Subject: Window cleaning robot for our appliance range

Hello,

We build household appliances for a large brand owner, who reopens prices with us every year. They want a window cleaning robot for people in flats who can't reach the outside of their panes. We expect 50,000 a year. Our target is 40 US dollars for parts and assembly, without adapter and remote, and we will be asked for 3 per cent less each year after that.

It has to hold itself on upright glass, move over the whole pane, and wet and wipe as it goes. It carries 50 ml of water and must spray whichever side is down. It must resist a straight pull of 69 N away from the glass. If the mains fails, it must hang on for at least 15 minutes. Some panes have no frame, so it must notice an edge. Users change the cloths by hand, without tools.

Carton and shelf limit the footprint to 330 x 160 mm. Many windows have bars outside, so nothing may stand more than 110 mm off the glass, power plug included. Keep it below 1.2 kg without water and lead, because people hold it out of a window with one hand.

It runs from our 24 V, 4 A adapter. The 5 m lead ends in a 5.5 x 2.5 mm barrel plug with an M8 x 0.75 lock ring. It must also take our 4 mm safety cord and obey our infrared remote. Expect 0 to 40 °C, drips and cleaning fluid. It will be tested to IEC 60335-1, and the battery to UN 38.3.

We have a plastics plant with assembly lines, printing and plating. Our regular suppliers cover castings, stampings, springs, turned parts, gears, extrusions, rubber, textiles, foils, wire goods, motors and circuit boards.

Please send us a design with your reasoning.

Regards,
Purchasing and Product Development

The designer's answer:

**What keeps it on the glass**

Magnets would need a second body outside and depend on the thickness of the glazing, so it has to be suction. The 69 N pull sets the size of the suction area, and the 160 mm width limits it.

One choice is a rectangular cup between two tracks. About 110 x 250 mm would fit, and at 3,530 Pa that gives 97 N. But part of this rests on a dragged cloth that brakes the tracks, and the tracks run over glass that has just been wiped.

The other choice is two round cloths that are feet and scrubbers at once. One stands still while its motor swings the body about it, and the other turns and wipes. Then they change roles. This needs two motors, as tracks do, and no belts, so I take it.

The cloths are 145 mm across with their axes 150 mm apart, which leaves 5 mm between them. A bead presses each cloth on the glass along a circle of 130 mm. Two such circles enclose 0.0265 m², so 69 N asks for 2,600 Pa against lifting off. Sliding asks for more: at a friction of 0.5 the 11 N of weight needs 22 N of pressure, so at 2,800 Pa, or 74 N, the robot would slide down above a pull of about 52 N. With a larger battery and feelers it may weigh up to 1.25 kg filled, or 12.3 N. The controller therefore holds (69 + 12.3 / 0.5) / 0.0265 = 3,530 Pa, which gives 94 N.

**One fan for both feet**

A fan for each disc would keep one foot alive when the other leaks, but it doubles the dearest motor and its driver. The price decides for one fan in the middle, with a shared duct. The cost is that a leak at one cloth weakens both. The same effect tells of an edge: a sensor joined to the duct sees the vacuum fall.

The impeller is 60 mm across and runs at 24,500 rpm, so its tip moves at 77 m/s. My estimate at 3.3 L/s is 3,220 Pa from the impeller, 990 regained in a volute and 680 lost on the way, which leaves 3,530. Pressure goes with the square of diameter: at the same speed, 50 mm would give about 2,450 Pa and 65 N, which fails.

Impeller and shroud are moulded in PC and welded, then balanced. Two lips in the duct cover run 0.4 mm from the shroud's collar and limit the leak round the eye. The air leaves through 32 slots in the two finger grips.

**How hard a cloth is to turn**

Each cloth is pressed on with 47 N at a radius of 65 mm. At a friction of 0.5 that is 1.5 N m, and the seal adds about 0.1. A dry patch at 0.8 asks 2.5. Swinging the filled robot, 1.12 kg at 75 mm, takes 0.8 N m.

At the same friction the standing cloth slips at 1.5 N m, or less while it also carries the weight. The controller therefore turns the scrubbing disc so that its drag works against the weight's moment. Added up, the two would make 2.3 N m, and the foot would slip. With the body straight up or down the weight gives no moment, and beside a fast disc the foot holds only if it grips better than the other cloth slides.

At equal friction it would slip, so there the scrubbing disc turns against the swing, and over the glass only 3.3 times as fast as the body swings. Of the cloth's 0.5 x 47 N = 23.5 N of friction, a share of 0.375 then acts as sideways drag and 0.865 as turning moment. 23.5 N x 0.375 x 150 mm and 23.5 N x 0.865 x 65 mm are both 1.3 N m, and cancel. The foot is left with 8.8 N of drag and, square to it, up to 12.3 N of weight. Together that is 15 N, of the 23.5 N it can take. That is to be tested.

**A drive that lies flat**

An upright motor on top of the gears would reach 41.4 + 37.8 = 79 mm, where the roof over the disc is at 69, and it would take the place of tank and main board. So the motor lies across the body and drives a worm.

- **Motor:** a brushed 385, chosen over a brushless one for price. At 11.3 mN m it runs at about 6,900 rpm.
- **Ratio:** 27/2 x 50/12 x 48/12 = 225.
- **Output:** at an estimated 63 per cent efficiency, 11.3 mN m x 225 x 0.63 = 1.6 N m at 30 rpm. The current limit of 0.77 A allows 17 mN m, or 2.4 N m.

A single-start worm would drop that stage from about 77 to 63 per cent, and at the same friction it still wouldn't lock. I use two starts and no brake. At rest both cloths grip the glass, so the body can't swing, and the bridges short the motors.

The last mesh carries 2.4 N m / 16.8 mm = 143 N. That asks for steel: sintered for the cluster and output gears, bar steel for the first pinion. The worm wheel carries only about 15 N at the limit, so it is acetal and runs quietly on the steel worm.

The output shaft runs in a 688 and a 686 bearing. A 683 takes the worm's thrust both ways and keeps it off the motor. Both drives are the same, turned half round, so one set of tools serves 100,000 a year.

**From shaft to cloth**

A 10 mm hexagon and one M3 screw join wheel and shaft. Six hooks join the cloth ring to the wheel, and the user pulls it off over their 45 degree ramps. At a 69 N pull each disc sees 34.5 N. The vacuum inside the hooks' circle, about 52.7 mm in radius, holds 30.8 N of that, so the hooks carry about 4 N.

A foam ring presses a slip film on the wheel's back. It is squeezed from 3 to 2.1 mm.

**Shell, duct and tank as mouldings**

At 50,000 a year moulding wins for every large plastic piece. The PC-ABS chassis carries the drives, the duct cover, the battery and the top cover. The ABS duct cover is also the deck for fan, tank and main board, which saves brackets. The top cover needs a slide for each row of vents. The nozzle's mouth lies askew to both slides and is drilled instead.

The tank is two tinted halves, welded. A felt on its floor hangs down to the wick behind a piezo mesh, so water should reach the mesh whichever side is down. A pump would add a motor and hoses. Eight 3 mm holes drain the chassis.

**Power, boards and leads**

At work the robot draws about 2.8 A: fan 1.4, discs 1.06, and the rest for atomiser, charger and logic. The battery is a bought 14.8 V, 650 mAh pack with its own protection. When the mains fails the discs stop, and it feeds the fan and the controller through a 4 A fuse.

There are three boards: main, fan and keys. The motor leads leave the duct through open silicone grommets, so their plugs can already be fitted. No wire crosses a turning joint. The only hose is a tube, 6 mm long, from duct to sensor.

**Building and opening it**

1. Build both drives and screw them into the chassis.
2. Lay in the leads and close the duct.
3. Add fan, fan board, tank, battery and main board.
4. Plug in the power jack and the key board, which sit in the cover, and close the shell with eight screws from below.
5. Fit seals, wheels and cloths last.

For service, the cloths pull off, one screw frees each wheel, and the shell screws are then in reach.

**Check against the brief**

- **Moving over the whole pane:** on paper the foot holds at equal friction beside the slower disc, with 15 N on it of the 23.5 N it can take. That is to be tested, as the foot's grip decides it. Round cloths miss the square corners of a framed pane. Will your customer accept that?
- **Footprint:** met as drawn, 295 x 145 mm over the cloths, against 330 x 160. The feelers must stay within that too.
- **Height:** met, 85 mm at the hump and 91 mm over the plug, against 110.
- **Mass:** to be weighed. The estimate is 1.07 kg, and a second battery pack adds 0.06, which leaves 0.07 kg for its pocket, the feelers, the stronger fan with what it needs, and any error.
- **69 N pull:** met on paper against lifting off, with 94 N at the middle of the body, sound cloths and hooks that hold their 4 N, which is to be tested. Against sliding on upright glass it isn't shown even with both cloths at rest: at a friction of 0.5, a guess until it is measured on wet glass, the pressure that is left carries 0.5 x (93.5 - 69) N = 12.3 N, which is just the 1.25 kg, with nothing to spare for the hanging lead. It is missed while one cloth scrubs: the foot alone then carries half of that, about 6 N, and the robot slides down. The controller therefore stops both discs as soon as the inertial chip feels a slide; whether the cloths then catch it is to be tested, but by the same sum they have nothing left to brake with. To hold beside a scrubbing cloth takes at least (69 + 12.3 / 0.25) / 0.0265 = 4,460 Pa, so a stronger fan, with driver, drives and battery to match, has to be worked out before release. The fan's estimated limit, 3,700 Pa at 25,000 rpm, is only 5 per cent above the 3,530 Pa it must hold: its reach with leaky cloths is to be tested. Over one disc's axis about 47 N lifts that disc, so 69 N is missed there: it would take 69 / 0.0133 = 5,200 Pa. Where on the body does your customer pull?
- **15 minutes without mains:** missed. At 3,530 Pa the fan takes an estimated 34 W, and 9.6 Wh x 0.85 / 34 W is 14 minutes for the fan alone from a new pack; if I allow 2 W for the controller and a fifth of the capacity for ageing, 11 are left. Leaky cloths can drive the fan to its limit: at about 50 W the pack lasts 10 minutes. That takes (50 + 2) W x 0.25 h / (0.85 x 0.8) = 19 Wh, or 1,300 mAh: a second pack like the first, for which a place must be found, as duct and shell leave the pocket no room to grow. The stronger fan will ask for more still. Near their end the packs must still turn the fan at about 24,500 rpm. At 1,900 rpm per volt that asks for 12.9 V before losses, and is to be tested.
- **4 A adapter:** met at work, with 2.8 A. With every limit reached at once I estimate 3.85 A, which is too close to call: it is to be measured, also with the stronger fan, and if it comes out over 4 A, the controller must pause the charger and, where that isn't enough, the discs.
- **Plug and lock ring, safety cord:** met for fit. The jack is 5.5 x 2.5 mm with an M8 x 0.75 neck; for the 4 mm cord the eye is 5.4 mm and the groove 4.5 mm high. Whether the eye holds when the robot falls into the cord has to be worked out and tested.
- **50 ml of water:** to be measured. The tank holds an estimated 53 ml, but when it is filled lying flat, about 2 ml of air stays above the foot of the filler's neck. Spraying in every position is to be tested, and so is how much mist lands on the pane, because it leaves parallel to the glass. If too little does, the nozzle must be tilted toward the pane.
- **Edges, remote:** edges missed, the remote to be tested. The vacuum falls only once a cloth is over the edge, and the robot may drop on someone: four sprung feelers near the corners of the 330 x 160 mm must stop the discs sooner. Their reach past the turning cloths, their switches and their leads have to be worked out. The model that follows doesn't have the feelers, the second battery pack or the stronger fan yet, and all three hold up its release.
- **Cloth change by hand:** no tools needed; the pull-off force is to be tested.
- **0 to 40 °C:** to be tested. The fan board's driver is the weak spot, at an estimated 120 °C at work, where the fan takes 10 mN m, and 134 at the fan's rated torque of 12, against 150. Charging stops below 0 and above 45 °C at the pack.
- **Drips and cleaning fluid, IEC 60335-1, UN 38.3:** to be tested.
- **40 dollars, and 3 per cent less each year:** not costed. The parts list, with feelers, second pack and stronger fan, must first be priced with your suppliers. One fan, brushed motors, two equal drives and the duct cover as deck serve it.

A dry patch asks 0.8 x 47 N x 65 mm + 0.1 = 2.5 N m. That is over the drives' limit of 2.4. Above 1.6 they last only for short spells, and the foot may slip before the limit is reached. So when a disc draws more than 0.62 A, or 1.9 N m, the controller stops it, sprays, and only then scrubs on; whether the mist wets the patch is to be tested.

design.py (build123d, millimetres) builds the pieces and their assembly, and ends with product, the parts list, where each made piece names the folder of its shop programs. Its other words: bodies: what moves as one, the first standing still; joins: how the copies of a body hold; joints: a tree, each at 0 in the pose drawn; holds_by: the pair that keeps a setting, or hand, or load; stops: copies that meet at the end of a range; couples: gears, screws, belts and cables; followers: pushed along until they touch; cables: drawn only; order: each copy with the way it comes from, and how far; show: about six seconds of the product at work; stands: false if it is held, hung or bolted down; mounted: what a wall, door or bench holds; planet: wheels on a carrier; yearly: how many are made in a year; spec: the ratings, loads, sizes and flows of such a product; drives: what moves each axis; tools: tool points with their payload. Part 1 of 3:

FILE: design.py
"""Two-disc window cleaning robot. The glass is z = 0. In the body's own frame x runs from the tank end to the lamp end; BODY turns that along +y."""

import functools
import math

from build123d import *


# ---------------------------------------------------------------- shell
AXIS_X = 75  # each disc's axis from the middle; the shell's ends are round about these
WALL = 2
FLOOR_Z, FLOOR_TOP = 18, 20
CHASSIS_R, CHASSIS_ROUND = 67, 9
TRIM_R, TRIM_Z, RIM_Z = 68.3, 27.5, 31
RIM_R, LEDGE_Z, FOOT_R = 67.5, 40.5, 63.8
CREASE_R, CREASE_Z = 55, 56
CROWN_Z, CROWN_R = 90, 42  # the bevel runs from the crease toward a waisted outline above the top face
CROWN_WAIST = [(0, 26.8), (24, 27), (48, 32), (62, 38.8)]
TOP_Z, HUMP_R, HUMP_ANGLE, RAMP, HOLLOW_R = 85, 145, 17, 18.4, 260  # top face: hump, straight ramp, hollow run-out
GRIP_HALF, GRIP_Y, GRIP_R, GRIP_Z, GRIP_DRAFT = 57, 37.4, 120, 56.8, 8
VENTS, VENT_PITCH, VENT_W, VENT_Z, VENT_TOP, VENT_ARCH = 16, 5.6, 1.5, 71.5, 80.4, 290
NOZZLE_ANGLE, NOZZLE_Z, MOUTH_R, MOUTH_D = 223, 39.5, 67.8, 12.5
SCOOP_X, SCOOP_D, SCOOP_Z = 135, 12, 41.2
EYE_X, EYE_D, CORD_WAY_Z = 133.5, 5.4, 22.5  # the 4 mm safety cord passes cover and chassis, and leaves by a groove above the cloth
SHELL_SCREW_R, SHELL_SCREW_ANGLES = 56, (24, 90, -24, -90)
DRAIN_D, DRAIN_R, DRAIN_ANGLES = 3, 60.5, (35, 78, -35, -78)  # in the round of the floor, where water gathers whichever way up the robot hangs

# ---------------------------------------------------------------- on the top face
JACK_X, JACK_Z = -103.5, 65.2
SIGHT_X, SIGHT_Y, SIGHT_L, SIGHT_W = -80, -19.5, 75, 20
SIGHT_GASKET_W = 3
FILL_X, FILL_D, BREATHER_D = -60, 10, 0.6
LABEL_X, LABEL_L, LABEL_W, LABEL_T = -66.5, 48, 15, 0.25
BUTTON_X, BUTTON_D = 50.5, 16
BUTTON_Z, BUTTON_PLAY, BUTTON_STROKE, BUTTON_PAD = 70, 0.3, 0.6, (5, 2)  # its flange as it rests on the switch, and how far it can rise and sink
WINDOW_X, WINDOW_L, WINDOW_W = 72, 44, 19
LAMP_X, LAMP_PITCH, LENS_D, LENS_Z = 89, 11, 4.6, 63

# ---------------------------------------------------------------- discs
PAD_D, PAD_H, CLOTH_T, HEM_R = 145, 15, 4, 57
WHEEL_R, WHEEL_TOP, WHEEL_PLATE, WHEEL_FLANGE_R = 52, 15.4, 1.8, 55
WHEEL_RIBS, RING_RIBS, HOOKS, HOOK_W, HOOK_REACH = 12, 24, 6, 8, 0.75
HOOK_POINT, SLOT_FLARE, ELASTIC_D = 1.9, 0.9, 2.5  # pointed hooks find their flared slots from 3 degrees either way
SKIRT_Z = CLOTH_T + 1  # wheel and ring stand off the cloth, so that the vacuum reaches out to the ring's bead
AIR_R = (21, 32.5)  # the wheel is open between these radii
SEAL_R, SEAL_FOAM_T, SEAL_FILM_T = (34.5, 41.5), 3, 0.5

# ---------------------------------------------------------------- drive, about its disc's axis, x toward the fan
# A two-start worm on a helical wheel, then two spur stages: 27/2 x 50/12 x 48/12 = 225 to 1
PINION_TEETH, SPUR_SHIFT, SPUR_PLAY = 12, 0.4, 0.1  # of both spur stages; the play is in modules
FIRST_M, CLUSTER_TEETH, LAST_M, GEAR_TEETH = 0.5, 50, 0.7, 48
WORM_M, WORM_STARTS, WORM_PITCH_D, WORM_WHEEL_TEETH, WORM_PLAY = 0.8, 2, 7.2, 27, 0.05  # normal module; the play is added to the centre distance
WORM_ANGLE = math.degrees(math.asin(WORM_STARTS * WORM_M / WORM_PITCH_D))  # the worm's lead angle and the wheel's helix
WORM_PITCH = math.pi * WORM_M / math.cos(math.radians(WORM_ANGLE))
WORM_LEAD, WORM_WHEEL_D = WORM_STARTS * WORM_PITCH, WORM_WHEEL_TEETH * WORM_PITCH / math.pi
WORM_D, WORM_ROOT_D, WORM_GAP, WORM_FLANK = WORM_PITCH_D + 2 * WORM_M, WORM_PITCH_D - 2.5 * WORM_M, 0.55, 20.5  # the gap is the groove's floor
WORM_START, WORM_THREAD, WORM_SHOULDER, WORM_END = 6.6, (11, 21), 25.4, 30  # from the motor's face
WORM_HUB_D, WORM_NECK_D, WORM_TIP_D, WORM_CLIP = 5, 4.2, 2.99, (1.9, 0.55)  # the bearing slips on the tip, between a shoulder and a clip: groove for DIN 6799 size 1.9
WORM_BORE, WORM_BORE_DEPTH, WORM_RELIEF = 2.35, 6.4, (2.6, 2.4)  # a short slip fit on the motor's shaft, which lets the worm line up with its own bearing
DOG_START, DOG_L, DOG_BORE, TONGUE_W, TONGUE_L, SLOT_W = 2.6, 3.6, 2.28, 1.5, 2, 1.6  # the dog drives the worm by a tongue, and passes no thrust
CLUSTER_ANGLE, IDLER_ANGLE = -37, 6  # from the disc's axis to the cluster gear, and from that to the worm wheel
LAST_CENTRES, FIRST_CENTRES = LAST_M * (PINION_TEETH + GEAR_TEETH) / 2, FIRST_M * (PINION_TEETH + CLUSTER_TEETH) / 2
CLUSTER_X, CLUSTER_Y = LAST_CENTRES * math.cos(math.radians(CLUSTER_ANGLE)), LAST_CENTRES * math.sin(math.radians(CLUSTER_ANGLE))
IDLER_X, IDLER_Y = CLUSTER_X + FIRST_CENTRES * math.cos(math.radians(IDLER_ANGLE)), CLUSTER_Y + FIRST_CENTRES * math.sin(math.radians(IDLER_ANGLE))
MOTOR_X, MOTOR_Y, MOTOR_Z = IDLER_X + (WORM_WHEEL_D + WORM_PITCH_D) / 2 + WORM_PLAY, 5, 34.5
MOTOR_D, MOTOR_L, MOTOR_PILOT, MOTOR_SCREWS, MOTOR_WALL_T = 27.7, 37.8, 10, 16, 2.2  # can size 385
CASE_WALL, CASE_SPLIT, CASE_TOP, SPIGOT_D = 1.8, 31, 41.4, 20
LOWER_BEARING, UPPER_BEARING, WORM_BEARING = (8, 16, 5), (6, 13, 5), (3, 7, 3)  # 688, 686 and 683: bore, outside, width
LOWER_BEARING_Z, UPPER_BEARING_Z, SEAT_PLAY, END_FLOAT = 18.2, 34.6, 0.05, 0.15  # the outer rings slip into seats that are moulded to size
SHAFT_Z, SHAFT_HEX, SHAFT_HEX_H, SHAFT_COLLAR_D, SHAFT_D, SHAFT_FLAT, SHAFT_TAP = 8.8, 10, 7.4, 9.6, 7.92, 3.2, 10
GEAR_Z, GEAR_W, CLIP_Z, CLIP_GROOVE = 27, 4.8, 31.95, (6, 0.75)  # groove for DIN 6799 size 6
CLUSTER_Z, CLUSTER_W, CLUSTER_H, CLUSTER_PIN = 23.5, 3, 8.3, 3
PINION_Z, PINION_SHANK_D, IDLER_PIN, WORM_WHEEL_W = 23.3, 5, 2, 4.4
PINION_W = MOTOR_Z - WORM_WHEEL_W / 2 - PINION_Z
PIN_L, PIN_PRESS, PIN_PLAY = 20, 0.02, 0.1  # the pins are lightly pressed into the case, and shut in by the lid
LID_SCREWS = {(7.5, 22.6): (6, 18), (-23, -6.2): (-18.4, -5), (57.2, -15): (52, -15)}  # each screw, and where its ear meets the wall
CASE_EARS, EAR_Z = {(-13.2, 22.8): (-9.2, 16), (-4.6, -26): (-3.2, -18.2), (58.6, -6): (52, -6)}, 29
PORT_R, PORT_ANGLES, PORT_SPAN = (23.5, 31.5), (60, 90, 150, 180, 210, 235), 22

# ---------------------------------------------------------------- duct and fan
DUCT_R, DUCT_SPLIT, DUCT_TOP, DUCT_WALL, GASKET_T = 34, 33, 45, 1.8, 1.5
BAY_HALF, BAY_Y, FLANGE_W = 15.6, 52, 3.2
NOTCH_W, NOTCH_H, LEAD_PITCH, MOTOR_LEAD_D = 8, 4, 2.6, 1.4  # each motor's leads leave by a notch in the rim of its bay
DUCT_SCREWS = {(-40.6, 0): (-35, 0), (-3.5, -40.6): (-3, -34.9), (23, 41.5): (23, 35), (56, 58.2): (56, 53)}  # about each disc's axis, and where each ear meets the wall
TUBE_D, TUBE_BORE, TUBE_L = 5, 3, 6
FORK_Y, FORKS = 25, [(-90, 51.6), (-56, 51.6)]  # they hold the atomiser's leads: x and top
IMPELLER_D, IMPELLER_TOP, EYE_R, EYE_GAP, BLADES = 60, 60.2, 12, 0.4, 11
BLADE_LINE, BLADE_T = [(10, 0), (19.5, -40), (31, -64)], 1.2  # radius and angle
SHROUD_LINE, SHROUD_T = [(EYE_R, 49), (14, 51), (IMPELLER_D / 2, 54)], 1.3  # the shroud's inner face
# Two spiral walls, half a turn apart, gather the swirl; where one overlaps the next they form a diffuser that widens from 4 to 7.5
VOLUTE_LINE, VOLUTE_WALL, VOLUTE_TURN = [(31.9, 0), (32.2, 30), (32.8, 80), (37.3, 180), (41.2, 210)], 1.5, 10  # the wall's middle: radius and angle from its tongue
FAN_Z, FAN_DECK, DECK_T, FAN_EAR_R, FAN_EAR_ANGLE = 52.5, 61.2, 1.8, 39.4, 130
FAN_MOTOR_Z, FAN_MOTOR_H, FAN_MOTOR_PILOT, FAN_MOTOR_SCREWS = 64, 16.3, 8, 16  # it stands on the deck, with its shaft through its base
DIRECTOR_W, DIRECTOR_H = 0.5, 0.35  # energy directors of the two ultrasonic welds

# ---------------------------------------------------------------- tank and sprayer
TANK_WALL, TANK_SEAM, TANK_R, TANK_STEP = 1.8, 52, 50, 0.9  # the step of the welded seam is as high as it is wide
TANK_LUGS = [(-70, 6), (-36.4, -31.6)]
SUMP_R, SUMP_W, SUMP_Z = 40, 24, 28
SPOUT_D, SPOUT_END, HOLDER_D, HOLDER_L, MESH_D, MESH_T = 20.6, 59.5, 18, 6, 16, 0.8
HOLDER_SEAT = SPOUT_END - HOLDER_L + 0.5
MESH_Z, MESH_GRIP = 3.1, 0.1  # the disc's place in its holder, and what each lip gives
WICK_D, WICK_L, FELT_T, FELT_TONGUE, FELT_END_Z = 8, 14, 2, 10, 32
FELT_Z, FELT_BEND_X = DUCT_TOP + TANK_WALL, SUMP_R + TANK_WALL - FELT_T + 0.2  # the bend starts this far along the nozzle
FELT_PINS = [(-92, -34), (-70, -37), (-72, -4.5)]  # they reach down from the tank's top and pinch the felt
SPOUT_BORE = [(0, TANK_R - 4.5), (5.9, TANK_R - 4.5), (6, TANK_R), (7.7, TANK_R + 1), (7.8, HOLDER_SEAT)]

# ---------------------------------------------------------------- electrics
BOARD_T, KEY_BOARD_T = 1.6, 1.2
MAIN_Z, MAIN_FRONT, MAIN_HALF, MAIN_R = 50.5, 57, 38, 45
MAIN_HOLES = [(76, 22), (76, -22), (102, 16), (102, -16)]
SENSOR_X, KEY_LINK_X = 104, 74.5
TUBE_Z = MAIN_Z - 2.8 - TUBE_L
FAN_BOARD_X, FAN_BOARD_Y, FAN_BOARD_Z, FAN_BOARD_L, FAN_BOARD_W = -32, -50, 27, 56, 20
FAN_BOARD_HOLES = [(FAN_BOARD_X - 22, FAN_BOARD_Y - 6.4), (FAN_BOARD_X + 8.4, FAN_BOARD_Y + 6.4)]
KEY_Z, KEY_SPAN, KEY_HALF = 58, (44, 100), 19
KEY_HOLES, KEY_PEG_X = [(52, 14.5), (52, -14.5)], 96.5
SWITCH_H, SWITCH_TRAVEL = 9.5, 0.25
BATTERY_X, BATTERY_Y, BATTERY_SIZE, BATTERY_PAD_T = 31, 47.7, (74, 17, 25), 2
BATTERY_ROOM, POCKET_TOP = 1.5, 36  # on every side, for a long pack and one that swells with age
BATTERY_TOP = FLOOR_TOP + BATTERY_PAD_T + BATTERY_SIZE[2]
JST = {"PH": (2, 6.25, 7.6, 4.8, 3.9, 0.75), "VH": (3.96, 13.4, 15.4, 8.5, 3.9, 1.7)}  # pitch, pins behind the mouth, depth, height, width past the pins, hole
MAIN_SOCKETS = {  # series, poles, mouth x, mouth y, the way it faces
    "supply": ("VH", 2, MAIN_FRONT, 24, 180), "battery": ("VH", 3, 91, MAIN_HALF, 90), "fan": ("VH", 4, MAIN_FRONT, -29.3, 180),
    "tank motor": ("PH", 2, MAIN_FRONT, 33, 180), "lamp motor": ("PH", 2, 78, -MAIN_HALF, 270), "atomiser": ("PH", 2, MAIN_FRONT, 7, 180),
    "keys": ("PH", 7, KEY_LINK_X, MAIN_HALF, 90)}
FAN_SOCKETS = {"link": ("VH", 4, FAN_BOARD_X + FAN_BOARD_L / 2, FAN_BOARD_Y, 0), "motor": ("VH", 3, FAN_BOARD_X - FAN_BOARD_L / 2, FAN_BOARD_Y + 3.4, 180)}
KEY_SOCKETS = {"link": ("PH", 7, KEY_LINK_X, -KEY_HALF, 270)}
BIG_BOSS, SMALL_BOSS = (6, 2.4), (4.6, 1.85)  # outside and pilot hole for 2.9 and 2.2 thread-forming screws

BODY = Rot(0, 0, 90)
ENDS = [Location((-AXIS_X, 0, 0)), Location((AXIS_X, 0, 0), (0, 0, 180))]  # tank end, lamp end
GROMMET = Pos(MOTOR_X, BAY_Y + 1, DUCT_SPLIT - 1)  # on the rim of a motor's bay
NOZZLE = Location((-AXIS_X, 0, 0), (0, 0, NOZZLE_ANGLE))  # x points out of the nozzle
MOUTH = NOZZLE * Plane((MOUTH_R, 0, NOZZLE_Z), x_dir=(0, 1, 0), z_dir=(1, 0, 0.02)).location  # the hood's face, which leans back for draft
LOW, HIGH = (Align.CENTER, Align.CENTER, Align.MIN), (Align.CENTER, Align.CENTER, Align.MAX)


# ================================================================ shared features
def polar(r, degrees):
    return r * math.cos(math.radians(degrees)), r * math.sin(math.radians(degrees))


def tan(degrees):
    return math.tan(math.radians(degrees))


def at_both_ends(points):
    return [(way * (x - AXIS_X), way * y) for way in (1, -1) for x, y in points]


SHELL_SCREWS = at_both_ends([polar(-SHELL_SCREW_R, a) for a in SHELL_SCREW_ANGLES])
FAN_EARS = [polar(FAN_EAR_R, FAN_EAR_ANGLE + a) for a in (0, 180)]
LAMPS = [(LAMP_X, k * LAMP_PITCH) for k in (1, 0, -1)]


def post(at, d, z0, z1, draft=1):
    """A round post or core pin, d across at z0, that narrows toward z1 (or widens, with a negative draft)."""
    plane, high = Plane((*at, z0), x_dir=(1, 0, 0), z_dir=(0, 0, math.copysign(1, z1 - z0))), abs(z1 - z0)
    return Solid.make_cone(d / 2, d / 2 - high * tan(draft), high, plane) if draft else Solid.make_cylinder(d / 2, high, plane)


def grown(plan, by):
    wire = plan.faces()[0].outer_wire()
    return Face(wire.offset_2d(by, kind=Kind.INTERSECTION) if by else wire)


def drafted(plan, z0, z1, draft=1, grow=0):
    """The outline, grown by grow, stands at z0 and leans in toward z1 (or out, with a negative draft)."""
    first, last = grown(plan, grow), grown(plan, grow - abs(z1 - z0) * tan(draft))
    return Solid.make_loft([Pos(0, 0, z0) * first.outer_wire(), Pos(0, 0, z1) * last.outer_wire()], ruled=True)


def block(x0, x1, y0, y1, z0, z1, draft=0):
    """A box that has these sides at z0 and leans in toward z1."""
    lean = abs(z1 - z0) * tan(draft)
    rims = [Wire.make_polygon([(x0 + k, y0 + k, z), (x1 - k, y0 + k, z), (x1 - k, y1 - k, z), (x0 + k, y1 - k, z)]) for k, z in ((0, z0), (lean, z1))]
    return Solid.make_loft(rims, ruled=True)


def rib(a, b, thick, z0, z1, draft=0.6):
    """A rib from a to b in plan, thick at its root z0."""
    long, angle = math.dist(a, b), math.degrees(math.atan2(b[1] - a[1], b[0] - a[0]))
    return Location((*a, 0), (0, 0, angle)) * block(0, long, -thick / 2, thick / 2, z0, z1, draft)


def profile(points):
    """A face in XZ from (r, z) corners; a third number rounds that corner."""
    with BuildSketch() as sketch:
        with BuildLine():
            Polyline(*[p[:2] for p in points], close=True)
        make_face()
        for r, z, radius in (p for p in points if len(p) == 3):
            fillet(sketch.vertices().sort_by_distance((r, z, 0))[0], radius)
    return Plane.XZ * sketch.face()


def turned(points):
    return Solid.revolve(profile(points), 360, Axis.Z)


def racetrack(points):
    """The (r, z) section led round both disc axes and along the two straight sides."""
    section = Rot(0, 0, -90) * profile(points)
    end = Pos(AXIS_X, 0) * Solid.revolve(section, 180, Axis.Z)
    side = Solid.extrude(Pos(-AXIS_X, 0) * section, (2 * AXIS_X, 0, 0))
    return end.fuse(side, Rot(0, 0, 180) * end, Rot(0, 0, 180) * side).clean().solid()


def slot_plan(x, y, long, wide, angle=0):
    with BuildSketch() as plan:
        with Locations((x, y)):
            SlotOverall(long, wide, rotation=angle)
    return plan.sketch


def sector_plan(radii, angle, span, corner):
    with BuildSketch() as plan:
        Circle(radii[1])
        Circle(radii[0], mode=Mode.SUBTRACT)
        Polygon((0, 0), polar(3 * radii[1], angle - span / 2), polar(3 * radii[1], angle + span / 2), align=None, mode=Mode.INTERSECT)
        fillet(plan.vertices(), corner)
    return plan.sketch


def hexagon_plan(across_flats):
    with BuildSketch() as plan:
        RegularPolygon(across_flats / 2, 6, major_radius=False)
    return plan.sketch


def gear_plan(module, teeth, shift, play, helix=0):
    """Involute teeth at 20 degrees, the first on +x, thinned by play x module."""
    slant = math.cos(math.radians(helix))
    pitch = module * teeth / 2 / slant
    base, tip, root = pitch * math.cos(math.atan(tan(20) / slant)), pitch + module * (1 + shift), pitch - module * (1.25 - shift)
    involute = lambda r: math.tan(a := math.acos(min(base / r, 1))) - a
    half = lambda r: math.degrees((math.pi / 2 + 2 * shift * tan(20) - play) / teeth + involute(pitch) - involute(r))
    radii, step, edges = [root + (tip - root) * k / 4 for k in range(5)], 360 / teeth, []
    for mid in (k * step for k in range(teeth)):
        up, down = ([Vector(*polar(r, mid + way * half(r))) for r in radii] for way in (-1, 1))
        edges += [Edge.make_three_point_arc(*flank[k:k + 3]) for flank in (up, down) for k in (0, 2)]
        edges += [Edge.make_line(up[-1], down[-1]), Edge.make_line(down[0], polar(root, mid + step - half(root)))]
    return Face(Wire(edges))


# ================================================================ skin
RAMP_START = (HUMP_R * math.sin(math.radians(HUMP_ANGLE)), TOP_Z - HUMP_R * (1 - math.cos(math.radians(HUMP_ANGLE))))
RAMP_END = tuple(Vector(RAMP_START) + Vector(polar(RAMP, -HUMP_ANGLE)))[:2]
HOLLOW_CENTRE = tuple(Vector(RAMP_END) + Vector(polar(HOLLOW_R, 90 - HUMP_ANGLE)))[:2]


def roof_z(x):
    """Height of the top face."""
    if abs(x) < RAMP_START[0]:
        return TOP_Z - HUMP_R + math.sqrt(HUMP_R**2 - x * x)
    if abs(x) < RAMP_END[0]:
        return RAMP_START[1] - (abs(x) - RAMP_START[0]) * tan(HUMP_ANGLE)
    return HOLLOW_CENTRE[1] - math.sqrt(HOLLOW_R**2 - (abs(x) - HOLLOW_CENTRE[0]) ** 2)


@functools.cache
def under_roof(depth):
    """All that lies more than depth below the top face."""
    hump = [Vector(0, TOP_Z - HUMP_R) + Vector(polar(HUMP_R - depth, 90 + k * HUMP_ANGLE)) for k in (1, 0, -1)]
    right = [Vector(HOLLOW_CENTRE) + Vector(polar(HOLLOW_R + depth, a - 90)) for a in (-HUMP_ANGLE, -7, 6)]
    left = [Vector(-p.X, p.Y) for p in right]
    with BuildPart() as under:
        with BuildSketch(Plane.XZ):
            with BuildLine():
                for arc in (hump, right, left):
                    ThreePointArc(*arc)
                Line(hump[2], right[0])
                Line(hump[0], left[0])
                Polyline(left[2], (left[2].X, -20), (right[2].X, -20), right[2])
            make_face()
        extrude(amount=120, both=True)
    return under.part


def bevel_outline(z, radius, waist):
    """Round ends about the disc axes, joined by straight or waisted sides."""
    end = Edge.make_three_point_arc((AXIS_X, -radius, z), (AXIS_X + radius, 0, z), (AXIS_X, radius, z))
    points = [(AXIS_X, radius, z), *((x, y, z) for x, y in waist[::-1]), *((-x, y, z) for x, y in waist[1:]), (-AXIS_X, radius, z)]
    side = Edge.make_spline(points, [(-1, 0, 0)] * 2, parameters=[AXIS_X - p[0] for p in points], scale=False) if waist else Edge.make_line(*points)
    return Wire([end, side, end.rotate(Axis.Z, 180), side.rotate(Axis.Z, 180)])


def hood(inset):
    """The arch over the nozzle."""
    low, arches = RIM_Z - inset / 2, []
    for x in (51, MOUTH_R + 1):
        r = 11 + (MOUTH_R - x) / 4 - inset
        foot = r + (NOZZLE_Z - low) * tan(4)
        arch = Edge.make_three_point_arc((x, r, NOZZLE_Z), (x, 0, NOZZLE_Z + r), (x, -r, NOZZLE_Z))
        arches.append(Wire([arch, *Wire.make_polygon([(x, -r, NOZZLE_Z), (x, -foot, low), (x, foot, low), (x, r, NOZZLE_Z)], close=False).edges()]))
    return NOZZLE * Solid.make_loft(arches, ruled=True) - MOUTH * block(-20, 20, -20, 20, -inset, 5)


def grip(inset):
    """The finger recess on the near side."""
    with BuildSketch() as plan:
        with Locations((0, -GRIP_Y - GRIP_R)):
            Circle(GRIP_R + 0.9 * inset)
        with Locations((0, -40)):
            Rectangle(2 * GRIP_HALF + 1.8 * inset, 80, mode=Mode.INTERSECT)
        fillet(plan.vertices().group_by(Axis.Y)[-1], 5 + inset)
    recess = drafted(plan.sketch, GRIP_Z - inset, CROWN_Z + 2, -GRIP_DRAFT)
    return recess.fillet(3.5 + inset, [e for e in recess.edges().group_by(Axis.Z)[0] if e.center().Y > -79])


@functools.cache
def skin(inset):
    """The cover's outer body (inset 0), or what lies inset within it."""
    side, low = 1.18 * inset, RIM_Z - inset / 2
    ledge = [(RIM_R - 0.25 - inset, LEDGE_Z - inset, 2.5 - inset), (FOOT_R - 0.6 * inset, LEDGE_Z - inset, 0.8 + inset / 2)]
    bevel = Solid.make_loft([bevel_outline(CREASE_Z, CREASE_R - side, []), bevel_outline(CROWN_Z, CROWN_R - side, [(x, y - 1.3 * inset) for x, y in CROWN_WAIST])], ruled=True)
    with BuildPart() as body:
        add(bevel)
        add(under_roof(inset), mode=Mode.INTERSECT)
        fillet([e for e in body.edges() if e.bounding_box().min.Z > CREASE_Z + 1 and e.bounding_box().size.X > 1], 2.5 - inset)
        add(racetrack([(0, low), (RIM_R - inset, low), *ledge, (CREASE_R - side, CREASE_Z), (0, CREASE_Z)]))
        add(hood(inset))
        add([grip(inset), Rot(0, 0, 180) * grip(inset)], mode=Mode.SUBTRACT)
        if not inset:
            fillet(body.edges(Select.NEW), 1.2)
        add(post((SCOOP_X, 0), SCOOP_D + 2 * inset, SCOOP_Z - inset, CROWN_Z, -1.5), mode=Mode.SUBTRACT)
    return body.part


def vent_slots():
    """The exhaust slots through the near grip's back wall; their tops follow its arched edge."""
    slots = []
    for x in ((k - (VENTS - 1) / 2) * VENT_PITCH for k in range(VENTS)):
        top = VENT_TOP - x * x / VENT_ARCH
        wall = GRIP_Y + GRIP_R - math.sqrt((GRIP_R + (top - GRIP_Z) * tan(GRIP_DRAFT)) ** 2 - x * x)
        slots.append(block(x - VENT_W / 2, x + VENT_W / 2, -52, 3.2 - wall, VENT_Z, top))
    return slots


def on_nozzle(shape):
    """Lays z along the nozzle's axis, measured from the tank-end disc's axis."""
    return NOZZLE * Plane((0, 0, NOZZLE_Z), x_dir=(0, 1, 0), z_dir=(1, 0, 0)).location * shape


# ================================================================ shell pieces
@functools.cache
def make_top_cover():
    stop_z, jack, collar_z = BUTTON_Z + BUTTON_PLAY, Pos(JACK_X, 0), 57.5
    with BuildPart() as inside:  # bosses, collars and ribs under the skin
        add(jack * post((0, 0), 14.2, collar_z, JACK_Z + 2, -1))  # the jack's collar is open toward the tank; its ribs take a tug on the plug
        add(jack * block(-9, 9, -9, -4.5, collar_z, JACK_Z + 2, 1), mode=Mode.SUBTRACT)
        add([jack * rib(polar(6, a), polar(reach, a), 1.2, JACK_Z + 2, collar_z + 0.3) for a, reach in ((0, 13), (60, 26), (120, 26), (180, 23.5))])
        for x, y in SHELL_SCREWS:
            centre = math.copysign(AXIS_X, x)
            outward = Vector(x - centre, y).normalized()
            add(post((x, y), BIG_BOSS[0], RIM_Z, 60, -0.6))
            add(rib((x, y), (x + 12 * outward.X, y + 12 * outward.Y), 1, 34, 52, -0.6))
        add(post((EYE_X, 0), EYE_D + 3.6, RIM_Z, SCOOP_Z, -1))
        add([post(p, SMALL_BOSS[0], KEY_Z + KEY_BOARD_T, 80, -0.6) for p in KEY_HOLES])
        add([post((KEY_PEG_X, 0), 3.2, KEY_Z + KEY_BOARD_T, 70, -1), post((KEY_PEG_X, 0), 2, KEY_Z - 0.6, 60, 0)])
        add([post(p, LENS_D + 2.8, LENS_Z, 70, -1) for p in LAMPS])
        add(post((BUTTON_X, 0), BUTTON_D + 3, stop_z, 82, -1))
        add([rib((BATTERY_X + x, BATTERY_Y + 2), (BATTERY_X + x, 62), 1.2, GRIP_Z, BATTERY_TOP + 0.7 * BATTERY_PAD_T) for x in (-22, -6, 10)])  # they hold the battery down
        add(skin(WALL / 2), mode=Mode.INTERSECT)
    with BuildPart() as cover:
        add(skin(0))
        add(post((JACK_X, 0), 14.4, JACK_Z - 3, JACK_Z, 3))
        add(skin(WALL), mode=Mode.SUBTRACT)
        add(inside.part)
        add(vent_slots() + [Rot(0, 0, 180) * s for s in vent_slots()], mode=Mode.SUBTRACT)
        add(MOUTH * post((0, 0), MOUTH_D, 0, -WALL, 0), mode=Mode.SUBTRACT)
        add([post((JACK_X, 0), 11.6, JACK_Z - 2.1, collar_z - 1, -1), post((JACK_X, 0), 8.2, 60, 70, 0)], mode=Mode.SUBTRACT)
        add([drafted(slot_plan(SIGHT_X, SIGHT_Y, SIGHT_L, SIGHT_W), 55, 85, 0, 0.3), drafted(slot_plan(WINDOW_X, 0, WINDOW_L, WINDOW_W, 90), 55, 85, 0, 0.15)], mode=Mode.SUBTRACT)
        add([post(p, LENS_D + 0.2, LENS_Z - 1, 70, 0) for p in LAMPS], mode=Mode.SUBTRACT)
        add(post((BUTTON_X, 0), BUTTON_D + 0.4, 79, 68, -0.6), mode=Mode.SUBTRACT)
        add(block(BUTTON_X - 1.3, BUTTON_X + 1.3, -10.5, 10.5, stop_z - 1, stop_z + 2.3), mode=Mode.SUBTRACT)  # keys the button
        add(post((EYE_X, 0), EYE_D, SCOOP_Z + 1, RIM_Z - 1, -0.6), mode=Mode.SUBTRACT)
        add([post(p, BIG_BOSS[1], RIM_Z, 49.5, 0.55) for p in SHELL_SCREWS], mode=Mode.SUBTRACT)
        add([post(p, SMALL_BOSS[1], KEY_Z + KEY_BOARD_T, 73.5, 0.55) for p in KEY_HOLES], mode=Mode.SUBTRACT)
        add([post(p, BIG_BOSS[1] + 1, RIM_Z, RIM_Z + 0.6, 45) for p in SHELL_SCREWS], mode=Mode.SUBTRACT)
    return cover.part


def make_trim_band():
    r = CHASSIS_R - WALL  # a tongue down into the chassis and another up into the cover
    with BuildPart() as band:
        add(racetrack([(r - 1.6, TRIM_Z - 1.8), (r - 0.6, TRIM_Z - 1.8), (r - 0.15, TRIM_Z - 1), (r - 0.15, TRIM_Z), (TRIM_R - 0.1, TRIM_Z, 0.5), (TRIM_R, RIM_Z - 0.6),
                       (TRIM_R - 0.6, RIM_Z), (r + 0.3, RIM_Z), (r + 0.3, RIM_Z + 1.2), (r - 0.2, RIM_Z + 2), (r - 1, RIM_Z + 2), (r - 1.1, RIM_Z - 0.6)]))
    return band.part


@functools.cache
def duct_plan():
    """Inside of the duct: round the ports of both discs, with a bay for each motor."""
    with BuildSketch() as plan:
        SlotCenterToCenter(2 * AXIS_X, 2 * DUCT_R)
        with Locations(*at_both_ends([(MOTOR_X, BAY_Y / 2)])):
            Rectangle(2 * BAY_HALF, BAY_Y)
        fillet([v for v in plan.vertices() if abs(v.X) < AXIS_X - 1], 5)
    return plan.sketch


@functools.cache
def make_chassis():
    web_z = RIM_Z - WALL
    with BuildPart() as duct:
        add(drafted(duct_plan(), FLOOR_TOP - 1, DUCT_SPLIT - 1, 0.7, 2.1))
        for boss, foot in zip(at_both_ends(DUCT_SCREWS), at_both_ends(DUCT_SCREWS.values())):
            add([post(boss, BIG_BOSS[0], DUCT_SPLIT, FLOOR_TOP - 1, -0.6), rib(boss, foot, 1.3, FLOOR_TOP - 1, DUCT_SPLIT - 2)])
        add(drafted(duct_plan(), FLOOR_TOP - 1, DUCT_SPLIT + 1, -0.7, -0.1), mode=Mode.SUBTRACT)
        add([end * GROMMET * block(-NOTCH_W / 2, NOTCH_W / 2, -3, 3, 0, -NOTCH_H, 6) for end in ENDS], mode=Mode.SUBTRACT)
    with BuildPart() as cord_way:  # it also ties the eye to the wall
        add(block(EYE_X, 145, -4.8, 4.8, FLOOR_Z, CORD_WAY_Z + WALL, 1))
        add(racetrack([(0, FLOOR_Z + 1), (CHASSIS_R - 1.2, FLOOR_Z + 1, CHASSIS_ROUND - 1), (CHASSIS_R - 1, TRIM_Z), (0, TRIM_Z)]), mode=Mode.INTERSECT)
    with BuildPart() as chassis:
        add(racetrack([(0, FLOOR_Z), (CHASSIS_R - 0.2, FLOOR_Z, CHASSIS_ROUND), (CHASSIS_R, TRIM_Z), (CHASSIS_R - WALL, TRIM_Z),
                       (CHASSIS_R - WALL - 0.16, FLOOR_TOP, CHASSIS_ROUND - WALL), (0, FLOOR_TOP)]))
        add([duct.part, cord_way.part])
        # Screw wells, cord eye, and bosses for the drives and the fan board
        add([post(p, 9.6, RIM_Z, FLOOR_TOP - 1, -1) for p in SHELL_SCREWS] + [post((EYE_X, 0), EYE_D + 3.4, RIM_Z, FLOOR_TOP - 0.4, -1)])
        add([post(p, BIG_BOSS[0], EAR_Z, FLOOR_TOP - 1, -0.6) for p in at_both_ends(CASE_EARS)])
        add([post(p, SMALL_BOSS[0], FAN_BOARD_Z, FLOOR_TOP - 1, -1) for p in FAN_BOARD_HOLES])
        # Battery pocket and floor ribs
        x0, x1, y1 = (mid + way * (size / 2 + BATTERY_ROOM + 0.65) for mid, way, size in ((BATTERY_X, -1, BATTERY_SIZE[0]), (BATTERY_X, 1, BATTERY_SIZE[0]), (BATTERY_Y, 1, BATTERY_SIZE[1])))
        add([rib(a, b, 1.3, FLOOR_TOP - 1, POCKET_TOP, 0.55) for a, b in (((x0, BATTERY_Y - 7), (x0, y1 + 0.5)), ((x1, BATTERY_Y - 7), (x1, y1 + 0.5)), ((x0, y1), (x1, y1)))])
        add([end * rib(polar(DUCT_R + 1, a), polar(61, a), 1.2, FLOOR_TOP - 0.5, 24) for end in ENDS for a in (112, 135, 168, 192, 248)])
        add([post(p, 6.4, web_z, FLOOR_Z - 1, -1) for p in SHELL_SCREWS] + [post(p, 3.2, web_z - 1, RIM_Z + 1, 0) for p in SHELL_SCREWS], mode=Mode.SUBTRACT)
        add([post((EYE_X, 0), EYE_D + 0.2, RIM_Z, FLOOR_Z - 1, -0.8), block(EYE_X, 145, -2.6, 2.6, FLOOR_Z - 1, CORD_WAY_Z, 1)], mode=Mode.SUBTRACT)
        add([post(p, BIG_BOSS[1], DUCT_SPLIT, FLOOR_TOP + 0.5, 0.55) for p in at_both_ends(DUCT_SCREWS)], mode=Mode.SUBTRACT)
        add([post(p, BIG_BOSS[1], EAR_Z, FLOOR_TOP, 0.55) for p in at_both_ends(CASE_EARS)], mode=Mode.SUBTRACT)
        add([post(p, SMALL_BOSS[1], FAN_BOARD_Z, FLOOR_TOP, 0.55) for p in FAN_BOARD_HOLES], mode=Mode.SUBTRACT)
        add([post(p, DRAIN_D, FLOOR_Z - 1, TRIM_Z, 0) for p in at_both_ends([polar(-DRAIN_R, a) for a in DRAIN_ANGLES])], mode=Mode.SUBTRACT)
        # Each gear case's pilot hole and the arc of air ports round it
        add([end * turned([(0, FLOOR_Z), (SPIGOT_D / 2 + 0.1, FLOOR_Z), (SPIGOT_D / 2 + 0.1, FLOOR_TOP - 0.5), (SPIGOT_D / 2 + 0.6, FLOOR_TOP), (0, FLOOR_TOP)]) for end in ENDS],
            mode=Mode.SUBTRACT)
        add([end * drafted(sector_plan(PORT_R, a, PORT_SPAN, 1.5), FLOOR_Z, FLOOR_TOP, 0) for end in ENDS for a in PORT_ANGLES], mode=Mode.SUBTRACT)
    return chassis.part


def make_dark_window():
    plan = slot_plan(WINDOW_X, 0, WINDOW_L, WINDOW_W, 90)
    with BuildPart() as window:
        add(drafted(plan, 55, 85, 0, 1.8))  # the flange, bonded behind the cover
        add(under_roof(WALL), mode=Mode.INTERSECT)
        add(drafted(plan, 55, 85, 0))
        add(under_roof(0), mode=Mode.INTERSECT)
        add(under_roof(WALL + 1.1), mode=Mode.SUBTRACT)
        add(drafted(plan, 55, 85, 0, -1.8) & under_roof(1.8), mode=Mode.SUBTRACT)
    return window.part


def make_lens():
    top = roof_z(LAMP_X) - LENS_Z + 0.8
    with BuildPart() as lens:  # flange and light stem
        add(turned([(0, -2.4), (1.4, -2.4), (1.5, -1), (LENS_D / 2 + 1, -1), (LENS_D / 2 + 1, 0), (LENS_D / 2, 0), (LENS_D / 2 - 0.04, top, 1.2), (0, top)]))
    return lens.part


def make_power_button():
    at, flange_z, board, half = (BUTTON_X, 0), BUTTON_Z - 1.2, KEY_Z + KEY_BOARD_T, BUTTON_PAD[0] / 2
    with BuildPart() as button:
        add(post(at, BUTTON_D + 0.1, BUTTON_Z, 85, 0.6))
        add(under_roof(-0.7), mode=Mode.INTERSECT)
        fillet([e for e in button.edges() if e.bounding_box().min.Z > BUTTON_Z + 1], 0.6)
        add([post(at, BUTTON_D + 2.8, flange_z, BUTTON_Z, 0), block(BUTTON_X - 1, BUTTON_X + 1, -9.2, 9.2, BUTTON_Z, BUTTON_Z + 2)])  # flange and keys
        add((post(at, BUTTON_D - 2.8, flange_z, 85) & under_roof(0.9)), mode=Mode.SUBTRACT)
        # A cross carries the rubber pad over the switch, and two legs land on the board to take a hard push
        add([block(BUTTON_X - x, BUTTON_X + x, -y, y, board + SWITCH_H + BUTTON_PAD[1], 85, -0.6) & under_roof(0.2) for x, y in ((half, 0.6), (0.6, half))])
        add([post((BUTTON_X, way * BUTTON_D / 2), 2.3, flange_z, board + BUTTON_STROKE, 0.6) for way in (1, -1)])
    return button.part


SIGHT_ENDS = [Vector(x, SIGHT_Y, roof_z(x) - WALL - GASKET_T / 2) for x in (SIGHT_X - SIGHT_L / 2, SIGHT_X + SIGHT_L / 2)]


def make_sight_gasket():  # closes the gap round the tank's window; drawn free, it is squeezed by a third
    chord = SIGHT_ENDS[1] - SIGHT_ENDS[0]
    with BuildPart() as gasket:
        with BuildSketch(Plane(SIGHT_ENDS[0] + chord / 2, x_dir=chord, z_dir=(-chord.Z, 0, chord.X))):
            SlotOverall(chord.length + 2 * SIGHT_GASKET_W, SIGHT_W + 2 * SIGHT_GASKET_W)
            SlotOverall(chord.length, SIGHT_W, mode=Mode.SUBTRACT)
        extrude(amount=8, both=True)
        add(under_roof(WALL), mode=Mode.INTERSECT)
        add(under_roof(WALL + GASKET_T), mode=Mode.SUBTRACT)
    return gasket.part


def make_label():
    with BuildPart() as label:
        with BuildSketch(Plane.XY.offset(55)):
            with Locations((LABEL_X, 0)):
                RectangleRounded(LABEL_L, LABEL_W, 1)
        extrude(amount=30)
        add(under_roof(-LABEL_T), mode=Mode.INTERSECT)
        add(under_roof(0), mode=Mode.SUBTRACT)
    return label.part


# ================================================================ discs
def make_cloth():
    r, half = PAD_D / 2 - PAD_H / 2, PAD_H / 2
    with BuildPart() as cloth:
        with BuildSketch(Plane.XZ):
            with BuildLine():
                Polyline((r, 0), (0, 0), (0, CLOTH_T), (r, CLOTH_T))
                ThreePointArc((r, CLOTH_T), (r + half - CLOTH_T, half), (r, PAD_H - CLOTH_T))
                Line((r, PAD_H - CLOTH_T), (HEM_R + CLOTH_T, PAD_H - CLOTH_T))
                RadiusArc((HEM_R + CLOTH_T, PAD_H - CLOTH_T), (HEM_R, PAD_H), CLOTH_T)  # the hem
                Line((HEM_R, PAD_H), (r, PAD_H))
                ThreePointArc((r, PAD_H), (r + half, half), (r, 0))
            make_face()
        revolve(axis=Axis.Z)
    return cloth.part


def make_hem_elastic():  # sewn to the hem at a stretch, it draws the cloth in behind the ring's bead
    r, z = polar(CLOTH_T + ELASTIC_D / 2 - 0.2, 225)
    with BuildPart() as elastic:
        with Locations((0, 0, PAD_H + z)):
            Torus(HEM_R + CLOTH_T + r, ELASTIC_D / 2)
    return elastic.part


def tapered_bar(half_widths):
    """A bar along +x through the wheel's rim, from (half width, z) corners."""
    with BuildPart() as bar:
        with BuildSketch(Plane.YZ.offset(WHEEL_R - 5)):
            Polygon(*half_widths, *[(-y, z) for y, z in half_widths[::-1]], align=None)
        extrude(amount=10, dir=(1, 0, 0))
    return bar.part


RING_BORE = [(WHEEL_R + 0.35, SKIRT_Z), (WHEEL_R + 0.15, WHEEL_TOP - 0.05)]  # the ring's inner face, foot and top


def make_cloth_ring():  # its unbroken wall seals under the wheel's flange; the hooks let go over a ramp of 45 degrees
    (r0, z0), (r1, z1), mid = *RING_BORE, PAD_H / 2
    rim, bead, seat = PAD_D / 2 - PAD_H / 2, PAD_H / 2 - CLOTH_T, WHEEL_TOP - WHEEL_PLATE
    with BuildPart() as hooks:  # all that is cut away between the six hooks
        add(post((0, 0), 2 * WHEEL_FLANGE_R, seat, 20, 0))
        with PolarLocations(0, HOOKS):
            add(tapered_bar([(HOOK_W / 2, seat), (HOOK_W / 2 - 0.05, z1), (HOOK_W / 2 - 0.05 - HOOK_POINT, z1 + 1.95)]), mode=Mode.SUBTRACT)
    with BuildPart() as ring:
        with BuildSketch(Plane.XZ):
            with BuildLine():
                Polyline((rim, CLOTH_T), (rim - 0.1, mid), (r0 + 1.35, mid), (r0 + 1.25, z0), (r0, z0), (r1, z1), (r1 - HOOK_REACH, z1 + HOOK_REACH), (r1 - HOOK_REACH, z1 + 0.95),
                         (r1 - 0.1, z1 + 1.95), (r1 + 1, z1 + 1.95), (r1 + 1.15, mid + 1.5), (rim - 0.1, mid + 1.5), (rim, mid + bead))
                ThreePointArc((rim, mid + bead), (rim + bead, mid), (rim, CLOTH_T))
            make_face()
        revolve(axis=Axis.Z)
        with PolarLocations(0, RING_RIBS, 360 / RING_RIBS / 2):
            add(block(r0 + 0.8, rim + 0.6, -0.55, 0.55, mid + 0.5, CLOTH_T + 0.2, 1))  # ribs that bite the cloth
        add(hooks.part, mode=Mode.SUBTRACT)
    return ring.part


def make_wheel():
    low, under, hub = SKIRT_Z, WHEEL_TOP - WHEEL_PLATE, 7.8
    with BuildPart() as slot:  # for a hook of the ring: flared toward the glass, and its floor is flush with the round wall
        add(tapered_bar([(HOOK_W / 2 + 0.1 + SLOT_FLARE, under), (HOOK_W / 2 + 0.1, under + SLOT_FLARE), (HOOK_W / 2 + 0.1, WHEEL_TOP)]))
        add(post((0, 0), 2 * WHEEL_R, under, WHEEL_TOP, 0), mode=Mode.SUBTRACT)
    with BuildPart() as wheel:
        add(turned([(1.7, SHAFT_Z), (1.7, SHAFT_Z - 1.8), (hub - 1.7, SHAFT_Z - 1.8), (hub - 1.6, CLOTH_T), (hub - 0.2, CLOTH_T), (hub, under), (AIR_R[0] - 1.3, under), (AIR_R[0] - 1.2, 7),
                    (AIR_R[0] - 0.15, 7), (AIR_R[0], WHEEL_TOP), (1.7, WHEEL_TOP)]))
        add(turned([(AIR_R[1], WHEEL_TOP), (AIR_R[1] + 0.15, 7), (AIR_R[1] + 1.2, 7), (AIR_R[1] + 1.3, under), (WHEEL_R - 1.8, under), (WHEEL_R - 1.6, low), (WHEEL_R - 0.6, low),
                    (WHEEL_R - 0.13, low + 1), (WHEEL_R, under), (WHEEL_FLANGE_R, under), (WHEEL_FLANGE_R, WHEEL_TOP)]))
        with PolarLocations(0, WHEEL_RIBS):
            add(block(hub - 1, WHEEL_R - 0.9, -0.7, 0.7, WHEEL_TOP, low, 0.7))
        with PolarLocations(0, HOOKS):
            add(slot.part, mode=Mode.SUBTRACT)
        add(drafted(hexagon_plan(SHAFT_HEX + 0.12), SHAFT_Z, WHEEL_TOP, -0.55), mode=Mode.SUBTRACT)
        add(post((0, 0), SHAFT_HEX + 1.4, WHEEL_TOP, WHEEL_TOP - 1, 45), mode=Mode.SUBTRACT)
    return wheel.part


def flat_ring(radii, thick):
    with BuildPart() as ring:
        with BuildSketch():
            Circle(radii[1])
            Circle(radii[0], mode=Mode.SUBTRACT)
        extrude(amount=thick)
    return ring.part


def make_seal_foam():  # drawn free; semi-closed sponge of 5 kPa at 30 per cent presses the film on with 8 N
    return flat_ring(SEAL_R, SEAL_FOAM_T)


def make_seal_film():  # slides on the wheel's back
    return flat_ring(SEAL_R, SEAL_FILM_T)


# ================================================================ drive
MOTOR_WALL = (MOTOR_X - 12.4, MOTOR_X + 12.4, MOTOR_Y - MOTOR_WALL_T, MOTOR_Y)
THRUST_Y = (MOTOR_Y - WORM_SHOULDER - WORM_BEARING[2], MOTOR_Y - WORM_SHOULDER)  # the faces of the worm's bearing
TROUGH_HALF, TROUGH_END = 5.4, MOTOR_Y - WORM_END - 0.8
CLUSTER, IDLER = (CLUSTER_X, CLUSTER_Y), (IDLER_X, IDLER_Y)
PINS = [(CLUSTER, CLUSTER_PIN, CLUSTER_Z, CLUSTER_Z + CLUSTER_H), (IDLER, IDLER_PIN, PINION_Z, MOTOR_Z + WORM_WHEEL_W / 2)]  # place, size, and the two faces of what turns on it


@functools.cache
def gear_room(grow, z0, z1, draft):
    """Room for the three wheels, the worm and the motor's screw heads, grown by grow at z0."""
    with BuildPart() as room:
        add([post(at, d + 2 * grow, z0, z1, draft) for at, d in (((0, 0), 36.2), (CLUSTER, 27.4), (IDLER, 25.4))])
        add(block(MOTOR_X - TROUGH_HALF - grow, MOTOR_X + TROUGH_HALF + grow, TROUGH_END - grow, 1, z0, z1, draft))
        add([block(16, MOTOR_X + 11 + grow, -0.2 - grow, MOTOR_WALL[2] + grow, z0, z1, draft), block(16, MOTOR_X, -8, 1, z0, z1, draft)])
    return room.part


def along_worm(y):
    return Plane((MOTOR_X, y, MOTOR_Z), x_dir=(1, 0, 0), z_dir=(0, -1, 0))


def cradle(d, y0, y1):
    """A seat on the worm's axis that is open upward."""
    with BuildPart() as seat:
        with BuildSketch(along_worm(y1)):
            Circle(d / 2)
            Polygon((d / 2, 0), (d / 2 + 0.15, d), (-d / 2 - 0.15, d), (-d / 2, 0), align=None)
        extrude(amount=y1 - y0)
    return seat.part


def pedestal_core():  # hollows the pedestal of the worm's bearing from below
    return block(MOTOR_X - TROUGH_HALF, MOTOR_X + TROUGH_HALF, TROUGH_END, THRUST_Y[1] - 0.4, FLOOR_TOP, MOTOR_Z - WORM_BEARING[1] / 2 - 1.6, 1)


@functools.cache
def make_gear_case():
    floor, bore, seat_top = FLOOR_TOP + 1.6, (LOWER_BEARING[1] + SEAT_PLAY) / 2, LOWER_BEARING_Z + LOWER_BEARING[2] - 0.4
    (y0, y1), tongue = THRUST_Y, CASE_SPLIT + 0.9
    with BuildPart() as case:
        add(gear_room(CASE_WALL, CASE_SPLIT, FLOOR_TOP, 0.7))
        add(gear_room(0.85, CASE_SPLIT, tongue, 0))  # tongue for the lid
        for at, toward in LID_SCREWS.items():
            add([post(at, BIG_BOSS[0], CASE_SPLIT, FLOOR_TOP + 1.5, 0.7), rib(at, toward, 3, CASE_SPLIT, FLOOR_TOP + 1.5)])
        for at, toward in CASE_EARS.items():
            add([post(at, 6.6, CASE_SPLIT, EAR_Z, 0), rib(at, toward, 6.4, CASE_SPLIT, EAR_Z, 0)])
        add(gear_room(0, CASE_SPLIT + 1, floor, 0.7), mode=Mode.SUBTRACT)
        add([block(*MOTOR_WALL[:2], MOTOR_WALL[2] - 0.1, MOTOR_WALL[3] + 0.1, CASE_SPLIT, z, 0.6) for z in (CASE_TOP, FLOOR_TOP)])
        add(block(MOTOR_X - 14, MOTOR_X + 14, MOTOR_Y, MOTOR_Y + 2, FLOOR_TOP, CASE_TOP), mode=Mode.SUBTRACT)  # the motor's seat is square
        # The pedestal holds the outer ring of the worm's bearing between two ribs, against thrust either way
        add([block(MOTOR_X - TROUGH_HALF - 0.5, MOTOR_X + TROUGH_HALF + 0.5, TROUGH_END - 0.5, y1 + 1.5, floor - 1, tongue, 0.6),
             block(MOTOR_X - TROUGH_HALF + 0.2, MOTOR_X + TROUGH_HALF - 0.2, y0 - 1.35, y1 + 1.35, tongue, MOTOR_Z + 2.8, 0.6)])
        add([cradle(WORM_BEARING[1] + SEAT_PLAY, y0 - SEAT_PLAY, y1 + SEAT_PLAY), cradle(WORM_NECK_D + 1, y0 - 2, y1 + 2), pedestal_core()], mode=Mode.SUBTRACT)
        add(turned([(0, FLOOR_Z - 1), (SPIGOT_D / 2 - 0.5, FLOOR_Z - 1), (SPIGOT_D / 2, FLOOR_Z - 0.3), (SPIGOT_D / 2, seat_top), (0, seat_top)]))
        add(turned([(0, FLOOR_Z - 1), (bore - 1.2, FLOOR_Z - 1), (bore - 1.2, LOWER_BEARING_Z), (bore, LOWER_BEARING_Z), (bore, seat_top - 0.4), (bore + 0.4, seat_top), (0, seat_top)]),
            mode=Mode.SUBTRACT)
        for at, d, low, _ in PINS:
            add(post(at, d + 3.2, floor - 1, low - END_FLOAT, 0))
            add([post(at, d - PIN_PRESS, FLOOR_TOP, low, 0), post(at, d + 0.6, low - END_FLOAT, low - END_FLOAT - 0.5, 45)], mode=Mode.SUBTRACT)
        add([post(p, BIG_BOSS[1], CASE_SPLIT, FLOOR_TOP + 3, 0.55) for p in LID_SCREWS] + [post(p, 3.2, EAR_Z, CASE_SPLIT, 0) for p in CASE_EARS], mode=Mode.SUBTRACT)
        with BuildSketch(along_worm(MOTOR_Y)):
            Circle(MOTOR_PILOT / 2 + 0.05)
            with GridLocations(MOTOR_SCREWS, 0, 2, 1):
                Circle(1.4)
        extrude(amount=2.5, mode=Mode.SUBTRACT)
    return case.part

def lid_notch():
    """The lid closes against the wall that carries the motor."""
    return block(MOTOR_WALL[0] - 0.4, MOTOR_X + 15, MOTOR_WALL[2] - 0.4, MOTOR_Y + 2, CASE_SPLIT, CASE_TOP, 0.6)


@functools.cache
def make_gear_lid():
    ceiling, bore = UPPER_BEARING_Z + UPPER_BEARING[2] + END_FLOAT, (UPPER_BEARING[1] + SEAT_PLAY) / 2
    with BuildPart() as lid:
        add(gear_room(CASE_WALL, CASE_SPLIT, CASE_TOP, 0.7))
        for at, toward in LID_SCREWS.items():
            add([post(at, 6.6, CASE_SPLIT, CASE_SPLIT + 2.6, 0), rib(at, toward, 6.4, CASE_SPLIT, CASE_SPLIT + 2.6, 0)])
        add([gear_room(0.95, CASE_SPLIT, CASE_SPLIT + 1, 0), gear_room(0.1, CASE_SPLIT, ceiling, 0.7)], mode=Mode.SUBTRACT)
        add(post((0, 0), 2 * bore + 3.6, UPPER_BEARING_Z, ceiling + 1, -1))
        add(turned([(0, UPPER_BEARING_Z), (bore + 0.4, UPPER_BEARING_Z), (bore, UPPER_BEARING_Z + 0.4), (bore, ceiling), (bore - 1.2, ceiling), (bore - 1.2, ceiling + 0.4),
            (0, ceiling + 0.4)]), mode=Mode.SUBTRACT)
        for at, d, _, high in PINS:
            add(post(at, d + 2.8, high + END_FLOAT, ceiling + 1, -0.6))
            add([post(at, d + SEAT_PLAY, high, FLOOR_TOP + PIN_L + 0.2, 0), post(at, d + 0.7, high + END_FLOAT, high + END_FLOAT + 0.5, 45)], mode=Mode.SUBTRACT)
        add(block(MOTOR_X - 1, MOTOR_X + 1, *THRUST_Y, MOTOR_Z + WORM_BEARING[1] / 2 + SEAT_PLAY, ceiling + 1, -1))  # keeps the worm's bearing in its cradle
        add([post(p, 3.2, CASE_SPLIT, CASE_TOP, 0) for p in LID_SCREWS] + [lid_notch()], mode=Mode.SUBTRACT)
    return lid.part


SEAT_TOP = LOWER_BEARING_Z + LOWER_BEARING[2]


def make_output_shaft():  # z = 0 is its lower end; above the lower seat it is relieved, so that bearing and gear slide on
    seat, tip, stem, collar = LOWER_BEARING[0] / 2, UPPER_BEARING[0] / 2, SHAFT_D / 2, SHAFT_COLLAR_D / 2
    low, high, groove, shoulder = (z - SHAFT_Z for z in (LOWER_BEARING_Z, SEAT_TOP, CLIP_Z, UPPER_BEARING_Z))
    top = shoulder + UPPER_BEARING[2]
    with BuildPart() as shaft:
        add(turned([(0, 0), (4.8, 0), (6, 1.2), (6, SHAFT_HEX_H), (collar, SHAFT_HEX_H), (collar, low), (seat, low), (seat, high - 0.3), (stem, high), (stem, groove),
                    (CLIP_GROOVE[0] / 2, groove), (CLIP_GROOVE[0] / 2, groove + CLIP_GROOVE[1]), (stem, groove + CLIP_GROOVE[1]), (stem, shoulder - 0.3), (stem - 0.3, shoulder),
                    (tip, shoulder), (tip, top - 0.4), (tip - 0.4, top), (0, top)]))
        extrude(hexagon_plan(SHAFT_HEX), amount=top, mode=Mode.INTERSECT)
        add(block(SHAFT_FLAT, 6, -5, 5, high - 0.3, top), mode=Mode.SUBTRACT)
        add(turned([(0, 0), (1.5, 0), (1.5, SHAFT_TAP - 2), (1.25, SHAFT_TAP - 2), (1.25, SHAFT_TAP), (0, SHAFT_TAP + 0.45)]), mode=Mode.SUBTRACT)  # M3
    return shaft.part


GEAR_HUB_D, GEAR_NOSE_D, GEAR_POCKET = 12, 10.4, (13, 2.2)  # the hub's nose bears on the inner ring; the pocket's radius and depth


def flatted_plan():
    with BuildSketch() as plan:
        Circle(LOWER_BEARING[0] / 2)
        with Locations((SHAFT_FLAT + 0.05 + 2, 0)):
            Rectangle(4, 10, mode=Mode.SUBTRACT)
    return plan.sketch


@functools.cache
def make_output_gear():
    foot = SEAT_TOP - GEAR_Z
    with BuildPart() as gear:
        extrude(gear_plan(LAST_M, GEAR_TEETH, -SPUR_SHIFT, SPUR_PLAY), amount=GEAR_W)
        add([post((0, 0), GEAR_HUB_D, foot + 0.5, 0, 0), post((0, 0), GEAR_NOSE_D, foot, foot + 0.5, -12)])
        add(flat_ring((GEAR_HUB_D / 2, GEAR_POCKET[0]), GEAR_POCKET[1]), mode=Mode.SUBTRACT)
        extrude(flatted_plan(), amount=GEAR_W, both=True, mode=Mode.SUBTRACT)
    return gear.part


@functools.cache
def make_cluster_gear():
    with BuildPart() as cluster:
        extrude(gear_plan(FIRST_M, CLUSTER_TEETH, -SPUR_SHIFT, SPUR_PLAY), amount=CLUSTER_W)
        extrude(gear_plan(LAST_M, PINION_TEETH, SPUR_SHIFT, SPUR_PLAY), amount=CLUSTER_H)
        add(post((0, 0), CLUSTER_PIN + PIN_PLAY, 0, CLUSTER_H, 0), mode=Mode.SUBTRACT)
    return cluster.part


@functools.cache
def make_pinion():  # the worm wheel is pressed on its knurled shank, against the teeth
    r, top = PINION_SHANK_D / 2, PINION_W + WORM_WHEEL_W
    with BuildPart() as pinion:
        extrude(gear_plan(FIRST_M, PINION_TEETH, SPUR_SHIFT, SPUR_PLAY), amount=PINION_W)
        add(turned([(0, PINION_W), (r, PINION_W), (r, top - 0.4), (r - 0.4, top), (0, top)]))
        add(post((0, 0), IDLER_PIN + PIN_PLAY, 0, top, 0), mode=Mode.SUBTRACT)
    return pinion.part
